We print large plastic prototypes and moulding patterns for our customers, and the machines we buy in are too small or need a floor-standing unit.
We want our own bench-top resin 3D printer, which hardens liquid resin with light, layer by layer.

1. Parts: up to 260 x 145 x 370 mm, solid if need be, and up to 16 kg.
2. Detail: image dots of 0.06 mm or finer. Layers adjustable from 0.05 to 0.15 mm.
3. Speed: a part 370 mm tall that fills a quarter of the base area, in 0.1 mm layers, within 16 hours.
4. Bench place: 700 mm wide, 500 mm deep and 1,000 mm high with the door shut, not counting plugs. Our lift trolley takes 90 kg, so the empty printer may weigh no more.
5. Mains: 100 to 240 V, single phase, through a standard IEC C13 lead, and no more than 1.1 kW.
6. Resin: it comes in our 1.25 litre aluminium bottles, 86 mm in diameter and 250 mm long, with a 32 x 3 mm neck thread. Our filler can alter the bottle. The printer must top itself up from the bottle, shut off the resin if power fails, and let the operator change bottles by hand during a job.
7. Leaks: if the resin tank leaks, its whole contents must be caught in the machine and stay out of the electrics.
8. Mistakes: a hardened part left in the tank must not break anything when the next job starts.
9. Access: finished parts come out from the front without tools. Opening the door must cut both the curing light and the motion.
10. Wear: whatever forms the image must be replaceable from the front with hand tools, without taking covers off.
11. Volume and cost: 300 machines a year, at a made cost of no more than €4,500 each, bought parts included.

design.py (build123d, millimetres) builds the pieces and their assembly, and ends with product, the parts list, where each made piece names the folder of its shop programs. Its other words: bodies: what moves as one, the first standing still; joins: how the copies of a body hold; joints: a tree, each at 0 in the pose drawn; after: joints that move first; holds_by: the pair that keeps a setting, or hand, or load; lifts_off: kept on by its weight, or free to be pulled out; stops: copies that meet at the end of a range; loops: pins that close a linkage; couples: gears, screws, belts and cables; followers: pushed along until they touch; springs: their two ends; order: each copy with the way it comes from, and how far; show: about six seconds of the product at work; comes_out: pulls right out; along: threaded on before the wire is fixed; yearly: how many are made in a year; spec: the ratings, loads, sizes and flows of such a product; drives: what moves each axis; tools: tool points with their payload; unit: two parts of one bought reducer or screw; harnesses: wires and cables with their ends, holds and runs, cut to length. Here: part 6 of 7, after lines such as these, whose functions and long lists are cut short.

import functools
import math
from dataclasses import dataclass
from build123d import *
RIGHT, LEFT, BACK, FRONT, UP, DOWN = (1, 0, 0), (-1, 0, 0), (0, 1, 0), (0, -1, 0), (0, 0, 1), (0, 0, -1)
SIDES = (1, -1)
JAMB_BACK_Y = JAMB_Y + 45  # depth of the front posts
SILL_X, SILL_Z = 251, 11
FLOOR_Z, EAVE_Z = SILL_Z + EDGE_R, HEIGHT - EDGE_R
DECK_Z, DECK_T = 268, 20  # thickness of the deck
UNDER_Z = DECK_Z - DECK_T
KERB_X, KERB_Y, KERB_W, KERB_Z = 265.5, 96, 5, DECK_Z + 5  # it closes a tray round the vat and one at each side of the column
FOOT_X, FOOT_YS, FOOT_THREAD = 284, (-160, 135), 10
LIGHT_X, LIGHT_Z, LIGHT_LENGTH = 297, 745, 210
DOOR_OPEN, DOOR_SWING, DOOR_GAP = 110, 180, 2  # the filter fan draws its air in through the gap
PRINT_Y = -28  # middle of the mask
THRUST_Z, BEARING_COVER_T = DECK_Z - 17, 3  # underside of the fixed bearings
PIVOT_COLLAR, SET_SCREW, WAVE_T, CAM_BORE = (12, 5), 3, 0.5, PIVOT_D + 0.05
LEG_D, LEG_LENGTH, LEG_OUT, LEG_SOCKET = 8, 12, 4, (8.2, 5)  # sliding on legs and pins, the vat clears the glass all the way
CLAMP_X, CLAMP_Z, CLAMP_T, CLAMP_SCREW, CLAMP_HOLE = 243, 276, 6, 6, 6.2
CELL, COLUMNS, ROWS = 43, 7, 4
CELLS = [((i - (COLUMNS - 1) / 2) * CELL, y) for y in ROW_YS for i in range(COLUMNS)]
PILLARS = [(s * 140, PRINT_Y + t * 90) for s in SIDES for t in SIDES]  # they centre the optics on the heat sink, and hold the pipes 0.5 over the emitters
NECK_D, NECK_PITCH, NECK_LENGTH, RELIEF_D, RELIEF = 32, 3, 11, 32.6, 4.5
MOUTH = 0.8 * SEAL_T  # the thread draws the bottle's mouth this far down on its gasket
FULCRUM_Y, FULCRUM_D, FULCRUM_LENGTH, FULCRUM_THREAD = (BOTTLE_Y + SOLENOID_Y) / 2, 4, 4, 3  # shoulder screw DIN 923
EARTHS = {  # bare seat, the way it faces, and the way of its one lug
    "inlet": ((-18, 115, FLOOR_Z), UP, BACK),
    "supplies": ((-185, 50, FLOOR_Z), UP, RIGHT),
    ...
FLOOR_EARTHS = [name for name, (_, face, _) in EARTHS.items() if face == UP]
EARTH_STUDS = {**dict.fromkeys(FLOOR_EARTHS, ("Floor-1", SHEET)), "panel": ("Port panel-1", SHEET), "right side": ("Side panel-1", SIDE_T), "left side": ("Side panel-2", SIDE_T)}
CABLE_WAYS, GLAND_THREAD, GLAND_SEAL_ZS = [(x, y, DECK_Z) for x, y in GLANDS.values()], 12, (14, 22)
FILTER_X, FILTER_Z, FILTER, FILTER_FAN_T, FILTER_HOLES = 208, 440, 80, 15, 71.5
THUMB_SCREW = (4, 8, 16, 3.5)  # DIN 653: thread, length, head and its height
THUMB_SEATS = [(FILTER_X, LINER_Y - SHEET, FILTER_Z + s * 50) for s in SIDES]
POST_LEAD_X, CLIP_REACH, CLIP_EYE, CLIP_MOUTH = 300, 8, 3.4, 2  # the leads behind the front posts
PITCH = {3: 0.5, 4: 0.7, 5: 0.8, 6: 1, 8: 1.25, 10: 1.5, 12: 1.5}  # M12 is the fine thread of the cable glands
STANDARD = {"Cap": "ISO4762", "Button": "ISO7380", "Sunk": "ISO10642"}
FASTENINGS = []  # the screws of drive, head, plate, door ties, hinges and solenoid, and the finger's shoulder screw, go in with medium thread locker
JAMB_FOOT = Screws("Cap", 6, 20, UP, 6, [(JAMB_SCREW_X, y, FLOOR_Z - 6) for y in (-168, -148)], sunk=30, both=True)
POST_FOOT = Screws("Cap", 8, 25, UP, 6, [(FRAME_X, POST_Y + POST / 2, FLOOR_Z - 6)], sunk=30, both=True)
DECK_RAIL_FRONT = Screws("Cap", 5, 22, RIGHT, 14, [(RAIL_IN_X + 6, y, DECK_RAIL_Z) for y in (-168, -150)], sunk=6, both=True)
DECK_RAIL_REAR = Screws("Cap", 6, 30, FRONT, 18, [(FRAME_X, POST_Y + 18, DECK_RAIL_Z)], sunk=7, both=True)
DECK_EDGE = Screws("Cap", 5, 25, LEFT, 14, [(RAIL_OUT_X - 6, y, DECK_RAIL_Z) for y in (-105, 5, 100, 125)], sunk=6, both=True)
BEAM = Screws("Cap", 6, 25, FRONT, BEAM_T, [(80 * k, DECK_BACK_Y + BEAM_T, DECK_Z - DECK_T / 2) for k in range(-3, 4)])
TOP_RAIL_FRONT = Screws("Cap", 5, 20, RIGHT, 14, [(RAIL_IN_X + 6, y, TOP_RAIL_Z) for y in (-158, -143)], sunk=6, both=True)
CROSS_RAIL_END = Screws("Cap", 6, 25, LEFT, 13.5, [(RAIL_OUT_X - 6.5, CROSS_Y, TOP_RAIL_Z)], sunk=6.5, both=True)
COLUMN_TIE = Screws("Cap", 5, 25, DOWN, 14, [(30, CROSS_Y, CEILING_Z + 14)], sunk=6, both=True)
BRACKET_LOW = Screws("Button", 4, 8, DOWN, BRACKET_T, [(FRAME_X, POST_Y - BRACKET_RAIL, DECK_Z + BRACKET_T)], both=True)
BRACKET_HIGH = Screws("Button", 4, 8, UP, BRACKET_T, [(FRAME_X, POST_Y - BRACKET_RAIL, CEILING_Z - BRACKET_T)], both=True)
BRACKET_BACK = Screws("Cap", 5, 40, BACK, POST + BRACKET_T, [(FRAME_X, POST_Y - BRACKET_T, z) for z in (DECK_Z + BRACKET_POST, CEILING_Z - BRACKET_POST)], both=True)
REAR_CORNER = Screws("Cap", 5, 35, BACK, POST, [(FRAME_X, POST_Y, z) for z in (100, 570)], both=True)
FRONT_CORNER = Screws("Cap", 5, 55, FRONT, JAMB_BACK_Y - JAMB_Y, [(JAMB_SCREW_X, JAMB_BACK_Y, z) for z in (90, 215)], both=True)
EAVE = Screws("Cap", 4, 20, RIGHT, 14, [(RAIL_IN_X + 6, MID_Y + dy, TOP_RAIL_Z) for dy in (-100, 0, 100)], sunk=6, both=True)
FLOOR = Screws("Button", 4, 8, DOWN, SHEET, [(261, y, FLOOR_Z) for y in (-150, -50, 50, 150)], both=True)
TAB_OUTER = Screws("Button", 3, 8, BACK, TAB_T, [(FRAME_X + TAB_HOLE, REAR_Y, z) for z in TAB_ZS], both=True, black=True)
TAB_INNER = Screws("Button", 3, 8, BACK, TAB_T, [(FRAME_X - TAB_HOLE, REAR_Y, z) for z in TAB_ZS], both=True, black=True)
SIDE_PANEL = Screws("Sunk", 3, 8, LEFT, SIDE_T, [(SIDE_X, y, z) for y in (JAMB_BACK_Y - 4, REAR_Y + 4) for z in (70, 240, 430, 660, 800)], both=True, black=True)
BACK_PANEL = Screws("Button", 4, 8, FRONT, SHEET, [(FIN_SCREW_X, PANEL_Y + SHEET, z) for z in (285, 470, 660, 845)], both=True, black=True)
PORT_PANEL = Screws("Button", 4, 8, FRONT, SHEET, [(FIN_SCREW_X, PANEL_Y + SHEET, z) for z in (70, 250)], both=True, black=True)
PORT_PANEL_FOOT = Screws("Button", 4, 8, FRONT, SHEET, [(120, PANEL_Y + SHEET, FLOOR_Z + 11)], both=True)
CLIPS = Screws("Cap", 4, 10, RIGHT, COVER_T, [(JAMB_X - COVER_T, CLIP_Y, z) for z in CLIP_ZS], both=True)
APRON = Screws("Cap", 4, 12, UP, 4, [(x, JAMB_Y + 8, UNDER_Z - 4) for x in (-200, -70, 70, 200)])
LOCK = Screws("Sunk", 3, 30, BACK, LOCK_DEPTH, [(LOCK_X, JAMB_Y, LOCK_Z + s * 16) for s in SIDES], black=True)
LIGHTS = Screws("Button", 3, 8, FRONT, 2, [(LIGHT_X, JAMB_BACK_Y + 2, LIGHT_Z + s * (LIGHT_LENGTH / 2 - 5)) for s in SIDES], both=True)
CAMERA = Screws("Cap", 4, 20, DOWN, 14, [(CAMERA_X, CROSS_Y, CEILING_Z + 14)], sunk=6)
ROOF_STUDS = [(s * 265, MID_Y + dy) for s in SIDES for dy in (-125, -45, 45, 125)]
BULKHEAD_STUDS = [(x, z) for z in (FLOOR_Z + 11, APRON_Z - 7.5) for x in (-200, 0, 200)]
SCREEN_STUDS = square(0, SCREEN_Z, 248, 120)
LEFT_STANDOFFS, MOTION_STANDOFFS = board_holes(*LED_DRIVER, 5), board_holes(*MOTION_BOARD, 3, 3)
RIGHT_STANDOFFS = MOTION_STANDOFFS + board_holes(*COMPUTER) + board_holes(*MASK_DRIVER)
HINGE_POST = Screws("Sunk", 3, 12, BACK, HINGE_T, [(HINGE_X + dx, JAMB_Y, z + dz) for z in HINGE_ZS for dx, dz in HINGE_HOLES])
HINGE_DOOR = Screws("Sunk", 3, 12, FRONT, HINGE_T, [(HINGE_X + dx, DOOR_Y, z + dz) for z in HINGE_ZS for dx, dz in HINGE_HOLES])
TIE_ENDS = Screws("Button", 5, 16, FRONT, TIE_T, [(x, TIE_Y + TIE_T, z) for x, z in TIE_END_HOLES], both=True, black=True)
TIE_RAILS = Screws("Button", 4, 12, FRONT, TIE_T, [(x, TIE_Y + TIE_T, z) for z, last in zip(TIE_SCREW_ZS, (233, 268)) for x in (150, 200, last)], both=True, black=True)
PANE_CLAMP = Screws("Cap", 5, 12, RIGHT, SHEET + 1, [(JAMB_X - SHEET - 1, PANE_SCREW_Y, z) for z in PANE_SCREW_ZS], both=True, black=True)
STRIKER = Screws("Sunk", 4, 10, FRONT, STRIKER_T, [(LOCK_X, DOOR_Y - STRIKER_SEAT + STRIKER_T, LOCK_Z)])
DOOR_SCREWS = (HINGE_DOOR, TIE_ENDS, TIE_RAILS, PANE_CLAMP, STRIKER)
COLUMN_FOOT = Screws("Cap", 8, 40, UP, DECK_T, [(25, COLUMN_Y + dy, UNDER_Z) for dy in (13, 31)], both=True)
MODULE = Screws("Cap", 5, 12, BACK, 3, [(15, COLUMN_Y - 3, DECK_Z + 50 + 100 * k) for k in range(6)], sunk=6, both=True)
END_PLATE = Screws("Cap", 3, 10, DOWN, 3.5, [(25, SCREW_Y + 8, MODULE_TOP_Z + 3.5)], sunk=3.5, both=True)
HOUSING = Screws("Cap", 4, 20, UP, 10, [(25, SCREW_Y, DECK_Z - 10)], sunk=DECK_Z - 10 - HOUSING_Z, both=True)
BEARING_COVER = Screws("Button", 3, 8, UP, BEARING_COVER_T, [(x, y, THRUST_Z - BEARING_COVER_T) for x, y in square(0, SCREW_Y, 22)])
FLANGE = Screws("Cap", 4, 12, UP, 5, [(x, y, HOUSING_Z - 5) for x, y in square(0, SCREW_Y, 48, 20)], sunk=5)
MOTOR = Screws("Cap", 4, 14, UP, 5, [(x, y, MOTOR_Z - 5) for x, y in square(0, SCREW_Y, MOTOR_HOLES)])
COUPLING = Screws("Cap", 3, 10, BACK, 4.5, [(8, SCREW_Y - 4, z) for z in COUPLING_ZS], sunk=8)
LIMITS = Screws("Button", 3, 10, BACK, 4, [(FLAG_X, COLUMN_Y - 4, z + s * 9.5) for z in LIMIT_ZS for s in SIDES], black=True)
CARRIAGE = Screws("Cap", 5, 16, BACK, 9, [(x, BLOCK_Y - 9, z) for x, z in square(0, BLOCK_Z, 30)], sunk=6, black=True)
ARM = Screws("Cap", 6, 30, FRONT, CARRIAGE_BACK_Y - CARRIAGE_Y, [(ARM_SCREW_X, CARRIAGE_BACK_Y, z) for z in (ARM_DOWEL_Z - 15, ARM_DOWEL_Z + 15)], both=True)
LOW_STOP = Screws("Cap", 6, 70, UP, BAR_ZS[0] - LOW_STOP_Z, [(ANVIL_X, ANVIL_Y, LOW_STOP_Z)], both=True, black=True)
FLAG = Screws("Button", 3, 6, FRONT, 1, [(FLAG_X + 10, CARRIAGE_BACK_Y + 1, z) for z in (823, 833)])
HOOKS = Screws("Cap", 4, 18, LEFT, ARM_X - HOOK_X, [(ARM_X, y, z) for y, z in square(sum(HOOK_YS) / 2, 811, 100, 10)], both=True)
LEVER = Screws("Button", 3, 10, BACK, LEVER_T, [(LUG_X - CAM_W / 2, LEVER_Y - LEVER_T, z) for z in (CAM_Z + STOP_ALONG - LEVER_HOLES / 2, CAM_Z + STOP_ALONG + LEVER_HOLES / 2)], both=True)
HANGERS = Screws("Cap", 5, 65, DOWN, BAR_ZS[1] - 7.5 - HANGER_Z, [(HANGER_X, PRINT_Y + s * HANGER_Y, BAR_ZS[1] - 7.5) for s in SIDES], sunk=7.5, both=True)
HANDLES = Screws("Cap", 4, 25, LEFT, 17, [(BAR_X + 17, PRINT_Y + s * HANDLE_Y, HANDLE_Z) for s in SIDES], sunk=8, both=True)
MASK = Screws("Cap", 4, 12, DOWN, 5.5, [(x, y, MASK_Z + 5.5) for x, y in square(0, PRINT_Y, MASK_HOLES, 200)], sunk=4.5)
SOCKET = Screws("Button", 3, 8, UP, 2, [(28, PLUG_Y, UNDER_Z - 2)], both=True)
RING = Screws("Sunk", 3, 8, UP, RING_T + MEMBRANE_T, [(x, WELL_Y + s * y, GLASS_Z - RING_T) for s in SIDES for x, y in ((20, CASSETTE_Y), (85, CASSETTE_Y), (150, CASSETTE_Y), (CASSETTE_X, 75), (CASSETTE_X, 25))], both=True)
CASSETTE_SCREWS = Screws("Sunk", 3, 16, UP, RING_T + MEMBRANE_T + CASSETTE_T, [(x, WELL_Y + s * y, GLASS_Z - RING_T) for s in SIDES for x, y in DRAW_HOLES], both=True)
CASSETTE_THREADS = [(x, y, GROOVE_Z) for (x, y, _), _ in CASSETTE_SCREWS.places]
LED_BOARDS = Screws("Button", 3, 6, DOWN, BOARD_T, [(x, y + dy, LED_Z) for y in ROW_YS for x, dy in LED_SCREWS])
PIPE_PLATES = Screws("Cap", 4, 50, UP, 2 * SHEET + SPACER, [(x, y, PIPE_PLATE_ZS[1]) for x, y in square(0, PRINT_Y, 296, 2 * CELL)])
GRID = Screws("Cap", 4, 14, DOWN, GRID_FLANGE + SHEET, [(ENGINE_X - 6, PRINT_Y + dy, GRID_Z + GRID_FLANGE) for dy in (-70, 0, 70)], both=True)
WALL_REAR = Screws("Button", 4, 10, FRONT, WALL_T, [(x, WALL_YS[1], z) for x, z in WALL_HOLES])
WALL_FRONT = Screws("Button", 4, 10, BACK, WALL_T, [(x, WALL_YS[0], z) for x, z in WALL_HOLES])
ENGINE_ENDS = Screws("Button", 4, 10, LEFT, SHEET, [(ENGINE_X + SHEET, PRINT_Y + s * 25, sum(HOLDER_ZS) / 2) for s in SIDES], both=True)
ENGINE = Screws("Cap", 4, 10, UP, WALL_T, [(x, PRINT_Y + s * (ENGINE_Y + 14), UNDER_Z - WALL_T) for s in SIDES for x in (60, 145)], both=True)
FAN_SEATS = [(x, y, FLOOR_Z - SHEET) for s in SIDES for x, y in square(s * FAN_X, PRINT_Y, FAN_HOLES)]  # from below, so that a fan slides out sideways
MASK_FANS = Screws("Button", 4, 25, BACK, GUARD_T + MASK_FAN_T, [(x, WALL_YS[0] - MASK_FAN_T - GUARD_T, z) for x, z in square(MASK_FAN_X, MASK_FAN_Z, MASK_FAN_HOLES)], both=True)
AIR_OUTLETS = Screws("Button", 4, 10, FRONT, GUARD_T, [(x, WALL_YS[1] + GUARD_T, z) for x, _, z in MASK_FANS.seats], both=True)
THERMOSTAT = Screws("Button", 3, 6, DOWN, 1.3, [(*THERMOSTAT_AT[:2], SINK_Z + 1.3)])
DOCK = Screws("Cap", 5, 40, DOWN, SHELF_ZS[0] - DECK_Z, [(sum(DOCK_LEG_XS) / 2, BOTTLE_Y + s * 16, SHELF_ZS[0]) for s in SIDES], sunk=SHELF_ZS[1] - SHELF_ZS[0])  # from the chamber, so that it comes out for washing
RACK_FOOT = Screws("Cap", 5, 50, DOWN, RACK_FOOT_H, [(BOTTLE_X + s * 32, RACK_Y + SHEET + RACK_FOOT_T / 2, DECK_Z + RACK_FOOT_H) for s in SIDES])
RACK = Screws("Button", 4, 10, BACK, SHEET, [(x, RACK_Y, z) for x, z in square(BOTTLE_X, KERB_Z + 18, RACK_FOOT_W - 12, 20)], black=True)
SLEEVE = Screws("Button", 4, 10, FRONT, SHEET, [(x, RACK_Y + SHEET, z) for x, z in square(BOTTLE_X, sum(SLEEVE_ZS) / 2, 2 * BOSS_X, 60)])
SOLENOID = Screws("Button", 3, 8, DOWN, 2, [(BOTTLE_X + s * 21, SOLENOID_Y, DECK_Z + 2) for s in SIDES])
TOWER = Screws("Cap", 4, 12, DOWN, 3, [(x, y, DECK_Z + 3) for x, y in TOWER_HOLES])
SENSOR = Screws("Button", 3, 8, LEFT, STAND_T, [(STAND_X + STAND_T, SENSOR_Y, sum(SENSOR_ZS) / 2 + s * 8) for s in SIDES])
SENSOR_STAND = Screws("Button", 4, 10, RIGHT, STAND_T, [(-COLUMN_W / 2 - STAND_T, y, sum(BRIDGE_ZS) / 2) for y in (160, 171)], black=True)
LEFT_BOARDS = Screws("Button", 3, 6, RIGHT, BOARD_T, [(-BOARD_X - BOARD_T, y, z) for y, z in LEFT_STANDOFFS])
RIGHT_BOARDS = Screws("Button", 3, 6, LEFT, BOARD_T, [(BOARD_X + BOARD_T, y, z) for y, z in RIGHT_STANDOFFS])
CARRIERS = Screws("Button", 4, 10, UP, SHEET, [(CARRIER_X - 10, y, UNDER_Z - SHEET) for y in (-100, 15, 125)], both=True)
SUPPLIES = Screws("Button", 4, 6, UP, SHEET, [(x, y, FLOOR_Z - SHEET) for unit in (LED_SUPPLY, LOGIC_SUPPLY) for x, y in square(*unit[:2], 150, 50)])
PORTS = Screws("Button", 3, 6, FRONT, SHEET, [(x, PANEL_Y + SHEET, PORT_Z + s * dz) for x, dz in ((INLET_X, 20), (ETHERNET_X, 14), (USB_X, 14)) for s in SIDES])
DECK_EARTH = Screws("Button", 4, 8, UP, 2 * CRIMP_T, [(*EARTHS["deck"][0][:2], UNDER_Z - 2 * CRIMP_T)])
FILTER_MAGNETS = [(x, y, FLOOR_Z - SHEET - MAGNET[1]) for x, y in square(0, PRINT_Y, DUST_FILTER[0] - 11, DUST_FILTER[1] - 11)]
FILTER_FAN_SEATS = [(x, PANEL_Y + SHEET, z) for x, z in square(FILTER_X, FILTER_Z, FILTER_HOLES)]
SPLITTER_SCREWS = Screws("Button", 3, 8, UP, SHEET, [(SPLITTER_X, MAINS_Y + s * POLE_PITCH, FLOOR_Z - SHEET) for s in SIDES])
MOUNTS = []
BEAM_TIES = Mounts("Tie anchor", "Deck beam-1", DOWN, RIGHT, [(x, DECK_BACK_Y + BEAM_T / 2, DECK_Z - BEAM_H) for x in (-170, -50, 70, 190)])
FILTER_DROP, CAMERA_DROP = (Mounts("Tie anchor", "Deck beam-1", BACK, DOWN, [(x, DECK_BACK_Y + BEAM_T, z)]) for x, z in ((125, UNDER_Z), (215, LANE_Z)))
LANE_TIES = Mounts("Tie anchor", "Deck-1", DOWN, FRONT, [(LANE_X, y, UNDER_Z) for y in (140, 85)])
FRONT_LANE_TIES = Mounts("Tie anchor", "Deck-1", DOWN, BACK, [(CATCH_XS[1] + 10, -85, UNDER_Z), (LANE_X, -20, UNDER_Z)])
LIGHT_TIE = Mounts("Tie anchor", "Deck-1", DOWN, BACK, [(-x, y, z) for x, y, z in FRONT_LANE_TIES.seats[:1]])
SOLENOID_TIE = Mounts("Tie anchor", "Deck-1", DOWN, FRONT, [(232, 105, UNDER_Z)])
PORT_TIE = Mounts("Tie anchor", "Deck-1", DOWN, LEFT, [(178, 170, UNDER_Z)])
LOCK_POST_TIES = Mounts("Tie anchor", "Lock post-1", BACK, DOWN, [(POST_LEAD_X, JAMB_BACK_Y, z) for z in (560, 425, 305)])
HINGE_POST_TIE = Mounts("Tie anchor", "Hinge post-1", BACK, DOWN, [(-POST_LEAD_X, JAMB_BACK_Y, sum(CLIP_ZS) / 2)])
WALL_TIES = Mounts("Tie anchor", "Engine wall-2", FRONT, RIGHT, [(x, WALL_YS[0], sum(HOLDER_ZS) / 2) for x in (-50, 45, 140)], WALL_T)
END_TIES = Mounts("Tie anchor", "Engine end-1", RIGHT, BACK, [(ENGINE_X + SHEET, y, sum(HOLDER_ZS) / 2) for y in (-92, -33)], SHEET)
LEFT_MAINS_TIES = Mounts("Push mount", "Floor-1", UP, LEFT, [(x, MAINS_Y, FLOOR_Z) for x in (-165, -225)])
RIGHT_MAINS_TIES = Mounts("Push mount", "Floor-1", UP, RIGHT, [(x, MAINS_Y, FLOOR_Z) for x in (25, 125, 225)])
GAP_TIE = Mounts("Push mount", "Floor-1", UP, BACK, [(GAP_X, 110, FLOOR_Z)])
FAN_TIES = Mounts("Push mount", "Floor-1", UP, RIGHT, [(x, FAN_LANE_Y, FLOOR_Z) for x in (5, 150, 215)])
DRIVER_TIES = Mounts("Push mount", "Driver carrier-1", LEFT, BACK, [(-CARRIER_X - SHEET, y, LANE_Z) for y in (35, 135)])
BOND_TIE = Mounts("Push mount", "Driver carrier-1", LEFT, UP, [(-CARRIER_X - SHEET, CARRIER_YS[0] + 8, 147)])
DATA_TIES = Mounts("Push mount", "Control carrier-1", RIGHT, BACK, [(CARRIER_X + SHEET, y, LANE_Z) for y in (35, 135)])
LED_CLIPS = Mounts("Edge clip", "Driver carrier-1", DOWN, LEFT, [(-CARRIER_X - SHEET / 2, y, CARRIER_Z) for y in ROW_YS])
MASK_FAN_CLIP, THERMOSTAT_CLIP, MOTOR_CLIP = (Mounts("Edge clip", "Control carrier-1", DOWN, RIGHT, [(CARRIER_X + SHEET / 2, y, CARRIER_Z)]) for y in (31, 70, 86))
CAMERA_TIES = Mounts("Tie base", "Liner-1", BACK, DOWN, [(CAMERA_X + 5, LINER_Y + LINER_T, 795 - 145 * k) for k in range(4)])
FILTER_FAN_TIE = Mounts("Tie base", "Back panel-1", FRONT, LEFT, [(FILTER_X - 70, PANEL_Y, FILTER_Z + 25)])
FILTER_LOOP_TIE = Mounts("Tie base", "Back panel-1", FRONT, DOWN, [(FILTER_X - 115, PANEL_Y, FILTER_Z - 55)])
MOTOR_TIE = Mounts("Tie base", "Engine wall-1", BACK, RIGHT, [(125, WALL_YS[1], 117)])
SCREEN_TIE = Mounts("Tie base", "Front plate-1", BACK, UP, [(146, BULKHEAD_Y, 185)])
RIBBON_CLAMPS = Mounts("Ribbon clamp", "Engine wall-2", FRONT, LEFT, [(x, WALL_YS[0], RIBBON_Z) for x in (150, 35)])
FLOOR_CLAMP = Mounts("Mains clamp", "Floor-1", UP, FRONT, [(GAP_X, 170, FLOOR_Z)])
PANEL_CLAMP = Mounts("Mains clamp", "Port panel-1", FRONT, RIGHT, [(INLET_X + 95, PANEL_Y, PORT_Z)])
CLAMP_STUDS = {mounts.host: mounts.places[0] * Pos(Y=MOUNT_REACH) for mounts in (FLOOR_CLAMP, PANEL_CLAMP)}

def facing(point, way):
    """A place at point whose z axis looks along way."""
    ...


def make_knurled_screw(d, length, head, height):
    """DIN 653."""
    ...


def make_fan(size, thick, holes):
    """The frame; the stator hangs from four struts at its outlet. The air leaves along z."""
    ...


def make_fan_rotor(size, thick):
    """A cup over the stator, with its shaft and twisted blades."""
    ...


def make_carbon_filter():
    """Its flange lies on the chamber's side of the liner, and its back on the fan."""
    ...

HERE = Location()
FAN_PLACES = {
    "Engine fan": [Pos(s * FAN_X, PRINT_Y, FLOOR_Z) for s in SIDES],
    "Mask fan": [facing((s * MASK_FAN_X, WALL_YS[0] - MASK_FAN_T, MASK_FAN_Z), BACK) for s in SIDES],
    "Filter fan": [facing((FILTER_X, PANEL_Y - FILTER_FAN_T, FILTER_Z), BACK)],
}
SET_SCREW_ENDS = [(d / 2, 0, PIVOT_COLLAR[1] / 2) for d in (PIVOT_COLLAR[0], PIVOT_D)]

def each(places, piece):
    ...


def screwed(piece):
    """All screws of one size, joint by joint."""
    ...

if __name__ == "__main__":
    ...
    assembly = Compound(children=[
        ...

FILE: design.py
        *each(FAN_PLACES["Filter fan"], make_fan(FILTER, FILTER_FAN_T, FILTER_HOLES)),  # Filter fan
        *each(FAN_PLACES["Filter fan"], make_fan_rotor(FILTER, FILTER_FAN_T)),  # Filter fan rotor
        HERE * make_carbon_filter(),  # Carbon filter-1
        *each([facing(seat, FRONT) for seat in THUMB_SEATS], make_knurled_screw(*THUMB_SCREW)),  # Filter screw
        *screwed("Button screw M3x6"),  # Button screw M3x6
        *screwed("Button screw M3x8"),  # Button screw M3x8
        *screwed("Button screw M3x8 black"),  # Button screw M3x8 black
        *screwed("Button screw M3x10"),  # Button screw M3x10
        *screwed("Button screw M3x10 black"),  # Button screw M3x10 black
        *screwed("Button screw M4x6"),  # Button screw M4x6
        *screwed("Button screw M4x8"),  # Button screw M4x8
        *screwed("Button screw M4x8 black"),  # Button screw M4x8 black
        *screwed("Button screw M4x10"),  # Button screw M4x10
        *screwed("Button screw M4x10 black"),  # Button screw M4x10 black
        *screwed("Button screw M4x12 black"),  # Button screw M4x12 black
        *screwed("Button screw M4x25"),  # Button screw M4x25
        *screwed("Button screw M5x16 black"),  # Button screw M5x16 black
        *screwed("Cap screw M3x10"),  # Cap screw M3x10
        *screwed("Cap screw M4x10"),  # Cap screw M4x10
        *screwed("Cap screw M4x12"),  # Cap screw M4x12
        *screwed("Cap screw M4x14"),  # Cap screw M4x14
        *screwed("Cap screw M4x18"),  # Cap screw M4x18
        *screwed("Cap screw M4x20"),  # Cap screw M4x20
        *screwed("Cap screw M4x25"),  # Cap screw M4x25
        *screwed("Cap screw M4x50"),  # Cap screw M4x50
        *screwed("Cap screw M5x12"),  # Cap screw M5x12
        *screwed("Cap screw M5x12 black"),  # Cap screw M5x12 black
        *screwed("Cap screw M5x16 black"),  # Cap screw M5x16 black
        *screwed("Cap screw M5x20"),  # Cap screw M5x20
        *screwed("Cap screw M5x22"),  # Cap screw M5x22
        *screwed("Cap screw M5x25"),  # Cap screw M5x25
        *screwed("Cap screw M5x35"),  # Cap screw M5x35
        *screwed("Cap screw M5x40"),  # Cap screw M5x40
        *screwed("Cap screw M5x50"),  # Cap screw M5x50
        *screwed("Cap screw M5x55"),  # Cap screw M5x55
        *screwed("Cap screw M5x65"),  # Cap screw M5x65
        *screwed("Cap screw M6x20"),  # Cap screw M6x20
        *screwed("Cap screw M6x25"),  # Cap screw M6x25
        *screwed("Cap screw M6x30"),  # Cap screw M6x30
        *screwed("Cap screw M6x70 black"),  # Cap screw M6x70 black
        *screwed("Cap screw M8x25"),  # Cap screw M8x25
        *screwed("Cap screw M8x40"),  # Cap screw M8x40
        *screwed("Sunk screw M3x8"),  # Sunk screw M3x8
        *screwed("Sunk screw M3x8 black"),  # Sunk screw M3x8 black
        *screwed("Sunk screw M3x12"),  # Sunk screw M3x12
        *screwed("Sunk screw M3x16"),  # Sunk screw M3x16
        *screwed("Sunk screw M3x30 black"),  # Sunk screw M3x30 black
        *screwed("Sunk screw M4x10"),  # Sunk screw M4x10
    ])


# ---------------------------------------------------------------- Product
SILVER, BRIGHT, BLACK, POWDER, GLOSS = "#c9c9cc anodised", "aluminium", "#1b1c1f anodised", "#1b1c1f paint", "#060607 plastic"
BILLET, EXTRUDED, PANEL = "aluminium 6061-T6", "aluminium 6063-T6", "aluminium 5052-H32"
MADE = {
    (BILLET, SILVER): ["Lock post", "Hinge post", "Right front corner", "Left front corner", "Right rear corner", "Left rear corner", "Hinge stile", "Lock stile"],
    (EXTRUDED, SILVER): ["Right sill", "Left sill", "Eave"],
    (BILLET, BRIGHT): ["Rear post", "Deck beam", "Optics pillar", "Motor flange", "Build plate", "Plate post", "Plate bar", "Plate handle"],
    (EXTRUDED, BRIGHT): ["Deck rail", "Top rail", "Heat sink"],
    (PANEL, BRIGHT): ["Liner tab", "Front plate", "Driver carrier", "Control carrier"],
    (BILLET, BLACK): ["Deck", "Column", "Carriage", "Arm", "Hook", "Mask frame", "Vat", "Vat clamp", "Lens holder", "Dock", "Holder foot"],
    (EXTRUDED, BLACK): ["Cross rail", "Apron", "Door top rail", "Door bottom rail"],
    (PANEL, POWDER): ["Roof", "Side panel", "Back panel", "Port panel", "Cable cover", "Holder back"],
    (PANEL, BLACK): ["Door tie", "Door top tie", "Lever", "Membrane frame", "Membrane ring", "Pipe plate", "Absorber", "Engine wall", "Engine end", "Sensor stand"],
    (PANEL, "#050506 anodised"): ["Liner"],
    (PANEL, "dark grey paint"): ["Lock pane clamp", "Hinge pane clamp"],
    ("galvanised steel DX51D", "zinc steel"): ["Floor"],
    ("stainless steel 304", "stainless steel"): ["Flag", "Valve finger"],
    ("stainless steel 303", "blackened steel"): ["Cam"],
    ("stainless steel 304", "steel"): ["Valve spring"],
    ("acrylic", GLOSS): ["Fascia"],
    ("acrylic", "#b8a890 clear"): ["Door pane"],
    ("ABS", "#24262b plastic"): ["Baffle grid", "Holder sleeve", "Sensor tower", "Vent cap"],
    ("ABS", GLOSS): ["Base cup"],
    ("acetal (POM)", "light grey plastic"): ["Valve cap", "Valve spider", "Poppet"],
    ("FEP", "clear"): ["Membrane"],
    ("PET", "black plastic"): ["Mask tape"],
    ("silicone", "black rubber"): ["Glass bed"],
    ("foam", "black rubber"): ["Mask gasket"],
    ("rubber EPDM", "black rubber"): ["Valve seal", "Neck gasket", "Screen gasket"],
    ("rubber PU", "black rubber"): ["Cam pad"],
    ("PTFE slideway liner", "dark grey plastic"): ["Cam shoe"],
    ("FR4", "green plastic"): ["LED board", "LED driver", "Motion board"],
}
# The module is ordered for a static pitch moment of 150 N m; a solid full build and its peel put 84 N m on the block.
# The drive measures its torque, and is held to 750 N upward (112 N m). Over the whole descent, at 5 mm/s at most, it is held to 150 N more than the head needs when it runs free:
# with the scatter of friction and the rotor's inertia, a fallen or forgotten part meets less than 250 N, which puts 16 MPa into the glass.
# At that force the plate sinks on as the resin flows out, in 92 s to a first layer of 0.1 at 0.3 Pa s. If it comes to a stand more than 0.3 short of its layer, it backs off and the print stops.
Z_MODULE = "ball screw linear module, U-rail 60 x 600, screw 12 x 5"
Z_MOTOR = "closed-loop stepper motor NEMA 23, 1.2 N m, 24 V 70 W, with torque-controlled drive on RS-485, encoder and spring-set brake"
HINGE = "concealed hinge 90 x 18, 180 degrees"
LARGE_FAN = "fan 120 x 25 with brushless motor, 24 V 6 W"
SMALL_FAN = "fan 60 x 15 with brushless motor, 24 V 2 W"
EXHAUST_FAN = "fan 80 x 15 with brushless motor, 24 V 2 W"
PULLER = "pull solenoid actuator 24 V 12 W, 20 N, stroke 4, with clevis and return spring"


def bought(name, finish, material, grams, *threads):
    return {"bought": name, "finish": finish, "material": material, "grams": grams, **({"threads": list(threads)} if threads else {})}


def thread(male, d, start, end, pitch=None):
    return {"male": male, "d": d, "pitch": pitch or PITCH[d], "from": list(start), "to": list(end)}


def takes(screws, depth, which=slice(None)):
    """The tapped holes that a bought unit has for these screws."""
    return [thread(False, screws.d, Vector(seat) + Vector(way) * screws.grip, Vector(seat) + Vector(way) * (screws.grip + depth)) for seat, way in screws.places[which]]


PLANNED = {"Valve cap": {"threads": [thread(False, NECK_D, (0, 0, RELIEF), (0, 0, NECK_LENGTH), NECK_PITCH)]}}
BOUGHT = {
    "Levelling foot": bought("levelling foot M10 x 34, rubber pad 34", "blackened steel", "steel", 55, thread(True, FOOT_THREAD, (0, 0, SILL_Z), (0, 0, FLOOR_Z - 0.5))),
    "Corner bracket": bought("corner bracket for profile 20", BRIGHT, "aluminium", 6),
    "Slot nut": bought("slot nut B6 M4", "zinc steel", "steel", 2, thread(False, 4, (0, 0, -0.5), (0, 0, -5))),
    "Deck seal": bought("self-adhesive EPDM foam strip 18 x 18", "black rubber", "foam", 10),  # drawn as squeezed, 13 wide
    "Apron seal": bought("self-adhesive closed-cell EPDM foam strip 6 x 1.5", "black rubber", "foam", 0.6),  # drawn as squeezed, 1 thick
    "Touchscreen": bought("touchscreen display 10.1 inch, 5 V 5 W", "#0e0f16 plastic", "glass", 520),
    "Cable clip": bought("nylon cable clip for M4", "light grey plastic", "PA6", 1),
    "Light bar": bought("LED light bar 210, blue, 24 V 3 W", "#2f8fff plastic", "PC", 40),
    "Camera": bought("USB camera 5 V 1 W with angled mount", "black plastic", "ABS", 15, *takes(CAMERA, 10)),
    "Grommet": bought("slit rubber grommet for a cable of 3 and a hole of 10 in sheet of 1.5", "black rubber", "rubber EPDM", 0.5),
    "Door switch": bought("coded magnetic safety switch 24 V, two channels, holding force 20 N", "dark grey plastic", "PBT-GF30", 45),
    "Striker": bought("coded magnet in a steel case 38 x 14 x 4, for the door's interlock", "stainless steel", "stainless steel 304", 15),
    "Cable gland": {"bought": "GLAND M12", "finish": "black plastic"},
    "Door bumper": {"bought": "FOOT 8x2", "finish": "black rubber"},
    "Post leaf": bought(HINGE, "black paint", "zinc", 75),
    "Door leaf": bought(HINGE, "black paint", "zinc", 75),
    "Z rail": bought(Z_MODULE, "steel", "steel", 3680, *takes(END_PLATE, 12), *takes(HOUSING, 12)) | {"inside": "blackened steel"},
    "Z block": bought(Z_MODULE, "blackened steel", "steel", 400, *takes(CARRIAGE, 8.5)),
    "Z screw": bought(Z_MODULE, "steel", "steel", 520, thread(True, 8, (0, 0, THRUST_Z), (0, 0, THRUST_Z - 9), 1)),
    "Z housing": bought(Z_MODULE, BRIGHT, "aluminium", 170, *takes(FLANGE, 9), *takes(BEARING_COVER, 9)),
    "Z bearing cover": bought(Z_MODULE, "blackened steel", "steel", 15),
    "Z end plate": bought(Z_MODULE, BRIGHT, "aluminium", 30),
    "Bearing pair inner": bought(Z_MODULE, "steel", "steel", 8),
    "Bearing pair outer": bought(Z_MODULE, "steel", "steel", 18),
    "Z lock nut": bought(Z_MODULE, "blackened steel", "steel", 4, thread(False, 8, (0, 0, 0), (0, 0, -7), 1)),
    "Floating bearing inner": bought(Z_MODULE, "steel", "steel", 1),
    "Floating bearing outer": bought(Z_MODULE, "steel", "steel", 3),
    "Z buffer": bought(Z_MODULE, "black rubber", "rubber PU", 2),
    "Coupling": bought("clamping disc coupling 25 x 30, bores 8", BRIGHT, "aluminium", 32, *takes(COUPLING, 8)),
    "Z motor": bought(Z_MOTOR, "black paint", "steel", 1450),
    "Z motor shaft": bought(Z_MOTOR, "steel", "steel", 25),
    "Limit sensor": bought("slot photo sensor 5 mm, 24 V", "black plastic", "PBT-GF30", 5),
    "Cam pivot": bought("hardened dowel pin ISO 8734 6 x 35", "steel", "steel", 8),
    "Pivot collar": bought("shaft collar 6 x 12 x 5", "steel", "steel", 3, thread(False, SET_SCREW, *SET_SCREW_ENDS)),
    "Set screw": {"bought": "ISO4026 M3x3"},
    "Support glass": bought("toughened low-iron glass 314 x 178 x 6", "clear", "glass", 840),  # glasses, light pipes and output lenses are ordered cut to size
    "LCD": bought("monochrome LCD panel 13.6 inch, 6480 x 3600", "#15121f plastic", "glass", 180),
    "Cover glass": bought("chemically toughened glass 326 x 188 x 0.3", "clear", "glass", 45),
    "Mask plug": bought("board plug, 60 ways, on the panel's tail", "black plastic", "PBT-GF30", 3),
    "Mask socket": bought("floating blind-mate socket, 60 ways, with flange", "black plastic", "PBT-GF30", 8),
    "Vat screw": bought("knurled screw DIN 653 M6 x 25", "blackened steel", "steel", 23, thread(True, 6, (0, 0, -6), (0, 0, -25))),
    "Emitter": bought("four-chip LED 405 nm, 7 x 7, 10 W", "#7a4dff plastic", "ceramic", 0.2),
    "Thermostat": bought("bimetal thermostat TO-220, opens at 70 C, 48 V", "black plastic", "PPS-GF40", 2),
    "Light pipe": bought("fused silica light pipe 6.5 x 6.5 x 50", "clear", "glass", 4.6),
    "First lens": bought("plano-convex glass lens 16", "clear", "glass", 1.8),
    "Second lens": bought("plano-convex glass lens 20", "clear", "glass", 3.5),
    "Output lens": bought("square plano-convex lens 42.5, f 90", "clear", "acrylic", 23),
    "Spacer": bought("spacer sleeve 8 x 4.3 x 35", BRIGHT, "aluminium", 3),
    "Engine fan": bought(LARGE_FAN, "black plastic", "PBT-GF30", 120),
    "Engine fan rotor": bought(LARGE_FAN, "black plastic", "PBT-GF30", 50),
    "Mask fan": bought(SMALL_FAN, "black plastic", "PBT-GF30", 26),
    "Mask fan rotor": bought(SMALL_FAN, "black plastic", "PBT-GF30", 9),
    "Fan guard": bought("louvred fan guard 60 x 4", "black plastic", "PP", 8),
    "Dust filter": bought("washable dust filter 290 x 140", "black plastic", "PP", 85),
    "Filter magnet": {"bought": "MAGNET 6x3"},
    "Filter fan": bought(EXHAUST_FAN, "black plastic", "PBT-GF30", 42),
    "Filter fan rotor": bought(EXHAUST_FAN, "black plastic", "PBT-GF30", 13),
    "Carbon filter": bought("activated carbon filter cassette 80 x 80 with flange", "dark grey plastic", "PP", 100),
    "Filter screw": bought("knurled screw DIN 653 M4 x 8", "blackened steel", "steel", 6, thread(True, 4, (0, 0, 0), (0, 0, -8))),
    "Bottle": bought("aluminium bottle 1.25 litres, neck 32", BRIGHT, "aluminium", 150, thread(True, NECK_D, (0, 0, MOUTH), (0, 0, MOUTH + NECK_LENGTH), NECK_PITCH)),  # ordered with the hole in its base
    "Air valve": bought("duckbill check valve, EPDM, for a hole of 6", "black rubber", "rubber EPDM", 0.4),
    "Fulcrum screw": bought("shoulder screw DIN 923 M3 x 4", "stainless steel", "stainless steel 303", 1, thread(True, FULCRUM_THREAD, (0, 0, 0), (0, 0, -4.5))),
    "Solenoid": bought(PULLER, "zinc steel", "steel", 120),
    "Solenoid plunger": bought(PULLER, "steel", "steel", 32),
    "Level sensor": bought("ultrasonic distance sensor with sound pipe, 24 V 1 W, 3 to 150 mm", "black plastic", "PBT-GF30", 35, *takes(SENSOR, 10)),
    "Computer": bought("single-board computer with Wi-Fi, 5 V 12 W", "green plastic", "FR4", 70),
    "Mask driver": bought("HDMI to MIPI display driver module, 5 V 3 W", "green plastic", "FR4", 30),
    "LED supply": bought("enclosed power supply 100-240 V to 36 V 600 W", BRIGHT, "aluminium", 950, *takes(SUPPLIES, 5, slice(4))),
    "Logic supply": bought("enclosed power supply 100-240 V to 24 V 200 W", BRIGHT, "aluminium", 660, *takes(SUPPLIES, 5, slice(4, 8))),
    "Mains inlet": bought("mains inlet IEC C14 250 V with two-pole switch, 10 A fuse and filter", "black plastic", "PA6 V0", 110, *takes(PORTS, 5, slice(2))),
    "Ethernet port": bought("RJ45 panel coupler", "black plastic", "PVC", 15, *takes(PORTS, 5, slice(2, 4))),
    "USB port": bought("USB-A panel coupler", "black plastic", "PVC", 10, *takes(PORTS, 5, slice(4, 6))),
    "Antenna": bought("self-adhesive Wi-Fi antenna 46 x 12 with coaxial lead", "black plastic", "FR4", 2),
    "Mains block": bought("push-in chassis terminal block, 3 poles of 4 entries, 0.5 to 4 mm2, 500 V 32 A", "light grey plastic", "PA6 V0", 20, *takes(SPLITTER_SCREWS, 7)),
    "Tie anchor": bought("nylon cable tie anchor 19 x 9.5 for M3", "black plastic", "PA6", 0.5),
    "Push mount": bought("nylon push-in cable tie mount for a hole of 4.8 in sheet of 2", "black plastic", "PA6 V0", 0.5),
    "Edge clip": bought("edge clip with cable tie eye, for sheet of 1 to 3", "black plastic", "PA6", 0.8),
    "Tie base": bought("cable tie base 19 x 19 with acrylic foam adhesive", "black plastic", "PA6", 0.9),
    "Ribbon clamp": bought("latching flat cable clamp 20 with acrylic foam adhesive", "light grey plastic", "PA6", 1.5),
    "Mains clamp": bought("nylon P-clip 8 for M3", "black plastic", "PA6 V0", 0.7),
    "Ring lug": bought("crimp ring lug DIN 46234 4-2.5", "zinc steel", "copper", 1),
    "Fulcrum washer": {"bought": "NYLON M4"},
    "Clinch nut": {"bought": "CLINCH M3"},
    "Clinch nut M4": {"bought": "CLINCH M4"},
    "Fan screw": {"bought": "TAPPING 5.5x13"},
    "Insert M4": {"bought": "INSERT M4x8"},
    "Stud M3": {"bought": "STUD M3x10"},
    "Nut M3": {"bought": "ISO4032 M3"},
    "Standoff": {"bought": "STANDOFF M3x10"},  # self-clinching, drawn without its flush head
    "Washer M5": {"bought": "ISO7089 M5"},
    "Wave washer": {"bought": "DIN137 M6"},
    "Column dowel": {"bought": "ISO2338 6x24"},
    "Arm dowel": {"bought": "ISO2338 6x24"},
    "Stop nut": {"bought": "ISO4032 M6", "finish": "blackened steel"},
    "Lever stop": {"bought": "ISO2338 5x28"},
    "Plate stop": {"bought": "ISO2338 5x20"},
    "Vat leg": {"bought": "ISO2338 8x12", "finish": "stainless steel"},
    "Vat pin": {"bought": "ISO2338 8x12", "finish": "stainless steel"},
    "Earth stud": {"bought": "STUD M4x12"},
    "Earth lock washer": bought("toothed lock washer DIN 6798 A 4.3", "zinc steel", "steel", 0.2),
    "Earth nut": {"bought": "ISO4032 M4"},

    **{s.piece: {"bought": f"{STANDARD[s.kind]} M{s.d}x{s.length}", "finish": "blackened steel" if s.black else "stainless steel"} for s in FASTENINGS},
}


def copies(piece, last, first=1):
    return [f"{piece}-{k}" for k in range(first, last + 1)]


def ones(*pieces):
    return [f"{piece}-1" for piece in pieces]


def put(names, way=None, travel=40):
    return {"put": [names] if isinstance(names, str) else names, **({"from": list(way), "travel": travel} if way else {})}


def on_door(way):
    """A direction on the shut door, as it lies on the open one."""
    return tuple(round(v, 6) for v in Vector(way).rotate(Axis.Z, -DOOR_OPEN))


def fit(*joints):
    """The steps that drive these screws."""
    steps = []
    for s in joints:
        for way in dict.fromkeys(way for _, way in s.places):
            source = tuple(-v for v in way)
            steps.append(put([name for name, (_, w) in zip(s.names, s.places) if w == way], on_door(source) if s in DOOR_SCREWS else source, s.length + s.sunk + 2))
    return steps


def singly(*steps):
    """The same steps, one copy at a time: for work inside the cabinet."""
    return [{**step, "put": [name]} for step in steps for name in step["put"]]


def pair(piece, travel=40, inward=False):
    """The right and the left copy, each from its own side, or from the middle."""
    return [put(f"{piece}-{k + 1}", (-s if inward else s, 0, 0), travel) for k, s in enumerate(SIDES)]


def fans(piece, way):
    """Each fan comes with its rotor."""
    return [put([frame, rotor], way) for frame, rotor in zip(*(copies(name, len(FAN_PLACES[piece])) for name in (piece, f"{piece} rotor")))]


def lug_of(name):
    return f"Ring lug-{list(EARTHS).index(name) + 1}"


def stack_of(name):
    return [lug_of(name), f"Earth lock washer-{list(EARTHS).index(name) + 1}"]


def earthed(name):
    """The lug and the lock washer of one earth point, between its stud and nut."""
    face, k = EARTHS[name][1], list(EARTH_STUDS).index(name) + 1
    return singly(put(f"Earth stud-{k}", [-v for v in face]), put([*stack_of(name), f"Earth nut-{k}"], face, 15))


def mount(*hosts):
    """The steps that fit the cable mounts of these copies."""
    steps = []
    for mounts in (mounts for mounts in MOUNTS if mounts.host in hosts):
        placing = singly(put(mounts.names, mounts.face, 15))
        if mounts.piece == "Mains clamp":
            k = CLAMP_NUMBERS[mounts.host]
            placing = [put(f"Stud M3-{k}", [-v for v in mounts.face]), *placing, put(f"Nut M3-{k}", mounts.face, 15)]
        steps += placing + singly(*fit(*mounts.screws))
    return steps


def group(name, *steps):
    return {"group": name, "steps": list(steps)}


CELL_COUNT = len(CELLS)
ROOF_END, BULKHEAD_END = len(ROOF_STUDS), len(ROOF_STUDS + BULKHEAD_STUDS)
STUD_COUNT = BULKHEAD_END + len(SCREEN_STUDS)
CLAMP_NUMBERS = {host: k for k, host in enumerate(CLAMP_STUDS, STUD_COUNT + 1)}
DRIVER_STANDOFFS = copies("Standoff", len(LEFT_STANDOFFS))
CONTROL_STANDOFFS = copies("Standoff", len(LEFT_STANDOFFS + RIGHT_STANDOFFS), len(LEFT_STANDOFFS) + 1)
CLINCHED = {"Engine wall-1": copies("Clinch nut M4", 8), "Engine wall-2": copies("Clinch nut M4", 16, 9), "Floor-1": copies("Clinch nut M4", 18, 17), "Liner-1": copies("Clinch nut", 6) + copies("Clinch nut M4", 20, 19)}
MOUNT_JOINS = {"Push mount": "snap", "Edge clip": "clamp", "Tie base": "glue", "Ribbon clamp": "glue"}
SPINDLE = ones("Z screw", "Z lock nut", "Bearing pair inner", "Floating bearing inner")
MODULE_PARTS = ones("Z rail", "Z block", "Z housing", "Z bearing cover", "Z end plate", "Bearing pair outer", "Floating bearing outer") + copies("Z buffer", 2) + SPINDLE
VAT_ENDS = (("right", 1, 1), ("left", -1, 2))
FAN_DRIVES = {"Engine fan": (0.01, 3000), "Mask fan": (0.002, 4500), "Filter fan": (0.003, 3000)}  # N m, turns a minute
ROTORS = {f"{piece.lower()} {k}": (f"{piece}-{k}", f"{piece} rotor-{k}", Plane(place), *FAN_DRIVES[piece]) for piece, places in FAN_PLACES.items() for k, place in enumerate(places, 1)}

ORDER = [
    put("Lock post-1"), put("Deck rail-1", LEFT), fit(DECK_RAIL_FRONT)[0], put("Deck-1", LEFT),
    group("left side", put("Hinge post-1"), put("Deck rail-2", RIGHT), fit(DECK_RAIL_FRONT)[1]), put("@left side", LEFT), *fit(DECK_EDGE),
    put(copies("Slot nut", 2), BACK, 60), put(copies("Rear post", 2), BACK), *fit(DECK_RAIL_REAR),
    put(ones("Right sill", "Left sill"), DOWN), *fit(JAMB_FOOT, POST_FOOT), put(copies("Levelling foot", 4), DOWN),
    put("Deck beam-1", BACK), *fit(BEAM), put(copies("Vat pin", 2), UP), put(copies("Cable gland", len(CABLE_WAYS)), UP), *mount("Deck-1", "Deck beam-1", "Lock post-1", "Hinge post-1"),
    group("column", put("Column-1"), put(copies("Column dowel", 2), DOWN)),
    group("z stage",
          # The module comes in parts and its own screws go in next
          put(MODULE_PARTS), *fit(END_PLATE, HOUSING, BEARING_COVER), put("@column", BACK), {**fit(MODULE)[0], "aside": {"Z block-1": [0, 0, -40]}},
          put(copies("Limit sensor", 2), FRONT), *fit(LIMITS), put("Coupling-1", DOWN)),
    put("@z stage", UP, 80), *fit(COLUMN_FOOT),
    put("Motor flange-1", DOWN), *fit(FLANGE), put(ones("Z motor", "Z motor shaft"), DOWN), *fit(MOTOR, COUPLING),
    group("optics",
          put("Lens holder-1"), put(copies("First lens", CELL_COUNT), UP), put(copies("Second lens", CELL_COUNT), UP),
          put("Absorber-1", UP), put("Baffle grid-1", UP), *fit(GRID), *[put(copies("Output lens", CELL_COUNT)[k::2], UP) for k in range(2)],
          put("Pipe plate-1", DOWN), put(copies("Spacer", 4), DOWN), put("Pipe plate-2", DOWN), *fit(PIPE_PLATES), put(copies("Light pipe", CELL_COUNT), DOWN, 60)),
    group("light engine",
          put("Heat sink-1"), group("LED boards", put(copies("LED board", ROWS)), put(copies("Emitter", CELL_COUNT), UP)), put("@LED boards", UP), *fit(LED_BOARDS),
          group("rear wall", put("Engine wall-1"), put(CLINCHED["Engine wall-1"], FRONT)), group("front wall", put("Engine wall-2"), put(CLINCHED["Engine wall-2"], BACK)),
          put(copies("Optics pillar", len(PILLARS)), UP), put("@optics", UP, 60),
          put("@rear wall", BACK), *fit(WALL_REAR), put("@front wall", FRONT), *fit(WALL_FRONT), put(copies("Engine end", 2), UP, 150), *fit(ENGINE_ENDS),
          put("Thermostat-1", RIGHT), *fit(THERMOSTAT), *mount("Engine wall-1", "Engine wall-2", "Engine end-1"),
          *fans("Mask fan", FRONT), put(copies("Fan guard", 2), FRONT), put(copies("Fan guard", 4, 3), BACK), *fit(MASK_FANS, AIR_OUTLETS)),
    put("@light engine", DOWN, 260), *fit(ENGINE),
    put("Mask socket-1", DOWN), *fit(SOCKET), put("Apron-1", FRONT), *fit(APRON),  # apron and front corners meet the deck in a bead of silicone
    group("driver", put("Driver carrier-1"), put(DRIVER_STANDOFFS, RIGHT), *mount("Driver carrier-1"), put("LED driver-1", LEFT), *fit(LEFT_BOARDS)), put("@driver", DOWN, 260),
    group("control", put("Control carrier-1"), put(CONTROL_STANDOFFS, LEFT), *mount("Control carrier-1"), put(ones("Motion board", "Computer", "Mask driver"), RIGHT), *fit(RIGHT_BOARDS)),
    put("@control", DOWN, 260), *fit(CARRIERS),
    group("floor",
          put("Floor-1"), put(CLINCHED["Floor-1"], FRONT), *[step for name in FLOOR_EARTHS for step in earthed(name)], *mount("Floor-1"), put("Mains block-1", UP), *fit(SPLITTER_SCREWS),
          *fans("Engine fan", UP), put(copies("Fan screw", len(FAN_SEATS)), DOWN, 15), put(ones("LED supply", "Logic supply"), UP), *fit(SUPPLIES)),
    put("@floor", BACK, 450), *fit(FLOOR), *singly({"put": stack_of("deck") + DECK_EARTH.names, "path": [[0, 0, -50], [0, -200, 0]]}),
    group("dust filter", put("Dust filter-1"), put(copies("Filter magnet", len(FILTER_MAGNETS)), UP)), {"put": ["@dust filter"], "path": [[0, 0, -10], [0, -300, 0]]},
    group("head",
          put("Arm-1"), *pair("Lever stop"), put(copies("Plate stop", 2), DOWN), put(copies("Cam", 2), UP, 70), *pair("Cam pivot"), *pair("Wave washer", 20, True), *pair("Pivot collar", 20, True), put(copies("Set screw", 2), BACK, 10),
          *pair("Hook"), *fit(HOOKS), put(copies("Arm dowel", 2), BACK), put("Carriage-1", BACK), *fit(ARM), put("Flag-1", BACK), *fit(FLAG), put(copies("Stop nut", 2), DOWN), *fit(LOW_STOP)),
    put("@head", FRONT, 350), put(CARRIAGE.names, FRONT, 320), put("Lever-1", UP, 60), *fit(LEVER),
    group("mask", put("Mask frame-1"), put("Glass bed-1", UP), put("Support glass-1", UP), put("LCD-1", UP), put("Mask gasket-1", UP), put("Cover glass-1", UP), put("Mask plug-1", DOWN)),
    put("@mask", UP), *fit(MASK), put("Mask tape-1", UP),
    group("vat",
          put("Membrane frame-1"), put("Membrane-1", DOWN), put("Membrane ring-1", DOWN), *fit(RING), put("Vat-1", UP), *fit(CASSETTE_SCREWS), put(copies("Vat leg", 2), DOWN)),
    group("top frame", put("Cross rail-1"), *pair("Top rail"), *fit(CROSS_RAIL_END), put(copies("Slot nut", 4, 3), BACK, 60), put("Camera-1", DOWN), *fit(CAMERA)),
    put("@top frame", BACK, 400), *fit(TOP_RAIL_FRONT, COLUMN_TIE),
    *singly(put(copies("Corner bracket", 2), UP), put(copies("Corner bracket", 4, 3), DOWN)), *fit(BRACKET_LOW, BRACKET_HIGH),
    put(copies("Liner tab", 6), BACK), put(ones("Right rear corner", "Left rear corner"), BACK), *singly(*fit(TAB_OUTER, REAR_CORNER, BRACKET_BACK)),
    group("liner", put("Liner-1"), put(CLINCHED["Liner-1"], BACK), *mount("Liner-1")), put("@liner", UP, 660), *singly(*fit(TAB_INNER)), put("Grommet-1", BACK),
    group("holder", put("Holder sleeve-1"), put(copies("Insert M4", 4), BACK), put("Holder back-1", BACK), *fit(SLEEVE)),
    put(ones("Solenoid", "Solenoid plunger"), UP), *fit(SOLENOID), put("Holder foot-1", UP), *fit(RACK_FOOT), put("@holder", UP, 80), *fit(RACK),
    group("dock", put("Dock-1"), put("Fulcrum washer-1", LEFT), put("Valve finger-1", UP), put("Fulcrum screw-1", LEFT)),
    {"put": ["@dock"], "path": [[0, -130, 0], [0, 0, KERB_Z - DECK_Z], [0, -200, 0]]}, *fit(DOCK),
    group("sensor", put("Sensor stand-1"), put("Level sensor-1", LEFT), *fit(SENSOR)), put("@sensor", LEFT),
    *singly({"put": SENSOR_STAND.names, "path": [[-20, 0, 0], [0, 0, 40], [0, -400, 0]]}), put("Sensor tower-1", UP, 160), *singly(put(TOWER.names, UP, 200)),
    put("Door switch-1", FRONT), *fit(LOCK), *singly(put(copies("Light bar", 2), BACK)), *fit(LIGHTS), put("Cable cover-1", BACK, 20), put(copies("Cable clip", 2), BACK), *fit(CLIPS),
    put(copies("Eave", 2), UP), *fit(EAVE),
    group("ports",
          put("Port panel-1"), *earthed("panel"), *mount("Port panel-1"),
          put(ones("Mains inlet", "Ethernet port", "USB port"), FRONT), *fit(PORTS)),
    put("@ports", BACK, 80), *fit(PORT_PANEL, PORT_PANEL_FOOT),
    group("back", put("Back panel-1"), *mount("Back panel-1"), *fans("Filter fan", FRONT), put(copies("Fan screw", len(FAN_SEATS + FILTER_FAN_SEATS), len(FAN_SEATS) + 1), BACK, 15)), put("@back", BACK, 60), *fit(BACK_PANEL),
    *singly({"put": ["Carbon filter-1", *copies("Filter screw", 2)], "path": [[0, -30, 0], [-110, 0, 0], [0, -350, 0]]}),
    group("roof", put("Roof-1"), put(copies("Stud M3", ROOF_END), UP)), put("@roof", UP, 60), put(copies("Nut M3", ROOF_END), DOWN),
    group("front",
          put("Front plate-1"), put(copies("Stud M3", STUD_COUNT, ROOF_END + 1), FRONT), put("Fascia-1", FRONT), *mount("Front plate-1"),
          put(ones("Touchscreen", "Antenna"), BACK), put(copies("Nut M3", STUD_COUNT, BULKHEAD_END + 1), BACK), put("Screen gasket-1", FRONT)),
    put("Apron seal-1", DOWN), put("@front", FRONT), put(copies("Nut M3", BULKHEAD_END, ROOF_END + 1), BACK, 12),
    put(ones("Right front corner", "Left front corner"), FRONT, 60), *singly(*fit(FRONT_CORNER)),
    group("right panel", put("Side panel-1"), *earthed("right side")), group("left panel", put("Side panel-2"), *earthed("left side")),
    *pair("Deck seal"), put("@right panel", RIGHT), put("@left panel", LEFT), *fit(SIDE_PANEL),
    group("door",
          put("Door bottom rail-1"), put("Door pane-1", UP), put("Door top rail-1", UP), put("Hinge stile-1", on_door(LEFT), 60), put("Lock stile-1", on_door(RIGHT), 60),
          put(ones("Door tie", "Door top tie"), on_door(BACK)), *fit(TIE_ENDS, TIE_RAILS),  # tightened in a squaring jig
          put(ones("Lock pane clamp", "Hinge pane clamp"), on_door(BACK), 60),
          put(copies("Washer M5", 3), on_door(LEFT)), put(copies("Washer M5", 6, 4), on_door(RIGHT)), *fit(PANE_CLAMP),
          put(ones("Striker", "Door bumper"), on_door(BACK)), *fit(STRIKER),
          *[put([f"Door leaf-{k}", f"Post leaf-{k}"], on_door(BACK)) for k in (1, 2, 3)], *fit(HINGE_DOOR)),
    put("@door", FRONT, 80), *fit(HINGE_POST),
    {"put": ["@vat"], "path": [[0, 0, LEG_OUT + 0.5], [0, -225, 0], [0, 0, KERB_Z - DECK_Z], [0, -125, 0]]},  # clear of the glass, its legs are lifted over the kerb
    *[{**put(f"Vat clamp-{k}", UP), "turn": {"at": [s * CLAMP_X, PRINT_Y, DECK_Z], "axis": UP, "angle": s * 90}} for _, s, k in VAT_ENDS], put(copies("Vat screw", 2), UP),
    group("plate",
          put("Plate bar-1"), put(copies("Plate handle", 2), LEFT), put("Plate bar-2", LEFT), *fit(HANDLES), put(copies("Cam pad", 2), UP), put(copies("Cam shoe", 2), UP),
          put(copies("Plate post", 4), DOWN), put("Build plate-1", DOWN), *fit(HANGERS)),
    put("@plate", FRONT, 300),
    group("cartridge",
          put("Poppet-1"), put("Valve seal-1", DOWN), put("Valve cap-1", DOWN, 50), put("Valve spring-1", UP), put("Valve spider-1", UP), put("Neck gasket-1", UP), put("Bottle-1", UP),
          put("Air valve-1", UP), put("Base cup-1", UP, 60), put("Vent cap-1", UP)),
    put("@cartridge", UP, 170),
]


# ---------------------------------------------------------------- Harnesses
SIGNAL = 0.01  # amps
MAINS = {"L": "brown", "N": "blue", "PE": "green-yellow"}


def net_of(socket, role):
    return f"{socket} {role}".upper().replace(" ", "_")


CORES = {  # of each socket on the motion board, from pin 1: net, colour, amps
    "door": [("DOOR_FUSED", "brown", 0.03), ("SHUT", "white", 0.03), ("SHUT_LOW", "black", 0.03), ("GND", "blue", 0.03)],
    **{name: [(net_of(name, "fused"), "brown", 0.04), (signal, "black", SIGNAL), ("GND", "blue", 0.04)] for name, signal in (("level", "LEVEL_IN"), ("low limit", "LOW_IN"), ("top limit", "TOP_IN"))},
    **{name: [(net_of(name, "fused"), "red", amps), (net_of(name, "out"), "black", amps)]
       for name, amps in (("right light", 0.13), ("left light", 0.13), ("filter fan", 0.08), ("solenoid", 0.5), ("right fan", 0.25), ("left fan", 0.25), ("left mask fan", 0.08))},
    "right mask fan": [("RIGHT_MASK_FAN_FUSED", "red", 0.08), ("LEFT_MASK_FAN_OUT", "black", 0.08)],
    "LED driver": [("UV_COOL>ENABLE", "violet", SIGNAL), ("GND", "black", SIGNAL)],
    "thermostat": [("UV_SHUT", "white", SIGNAL), ("UV_COOL", "violet", SIGNAL)],
    "motor": [("STEP_OUT", "white", SIGNAL), ("DIR_OUT", "grey", SIGNAL), ("RUN_OUT", "violet", SIGNAL), ("BRAKE_OUT", "brown", 0.21), ("ALARM_IN", "pink", SIGNAL),
              ("MOTOR_FUSED", "blue", 0.08), ("GND", "black", 3), ("SAFE", "red", 3.1)],
    "motor link": [("BUS_A", "white", SIGNAL), ("BUS_B", "blue", SIGNAL), ("GND", "black", SIGNAL)],  # the screen joins the black core at the board
}
THICKER = {("motor", pin): "AWG20" for pin in (4, 7, 8)}  # behind the motor's 4 A fuse
INLINE = {  # plug pairs between the deck loom and the units' own leads: ways, where the halves meet, the way to the loom, the row of pins
    "left light": (2, (LIGHT_TIE.seats[0][0], -45, UNDER_Z - 7), BACK, RIGHT),
    "level": (3, (-105, 168, 200), RIGHT, UP),
    "low limit": (3, (105, 176, 188), RIGHT, UP),
    "top limit": (4, (125, 171, 204), RIGHT, UP),  # a spare way tells it from the low limit's
    "filter fan": (2, (FILTER_DROP.seats[0][0], 205, DECK_Z + 22), DOWN, RIGHT),
}
STAGE_BUILT, STAGE_SET, CONTROL_BUILT, BOARDS_HUNG, FLOOR_BUILT, FLOOR_IN = (screws.names[-1] for screws in (LIMITS, COLUMN_FOOT, RIGHT_BOARDS, CARRIERS, SUPPLIES, DECK_EARTH))  # steps of the order
FRONT_ON = f"Nut M3-{BULKHEAD_END}"
LAMP_LEAD = (POST_LEAD_X, JAMB_BACK_Y + 5, LIGHT_Z - LIGHT_LENGTH / 2 + 10)
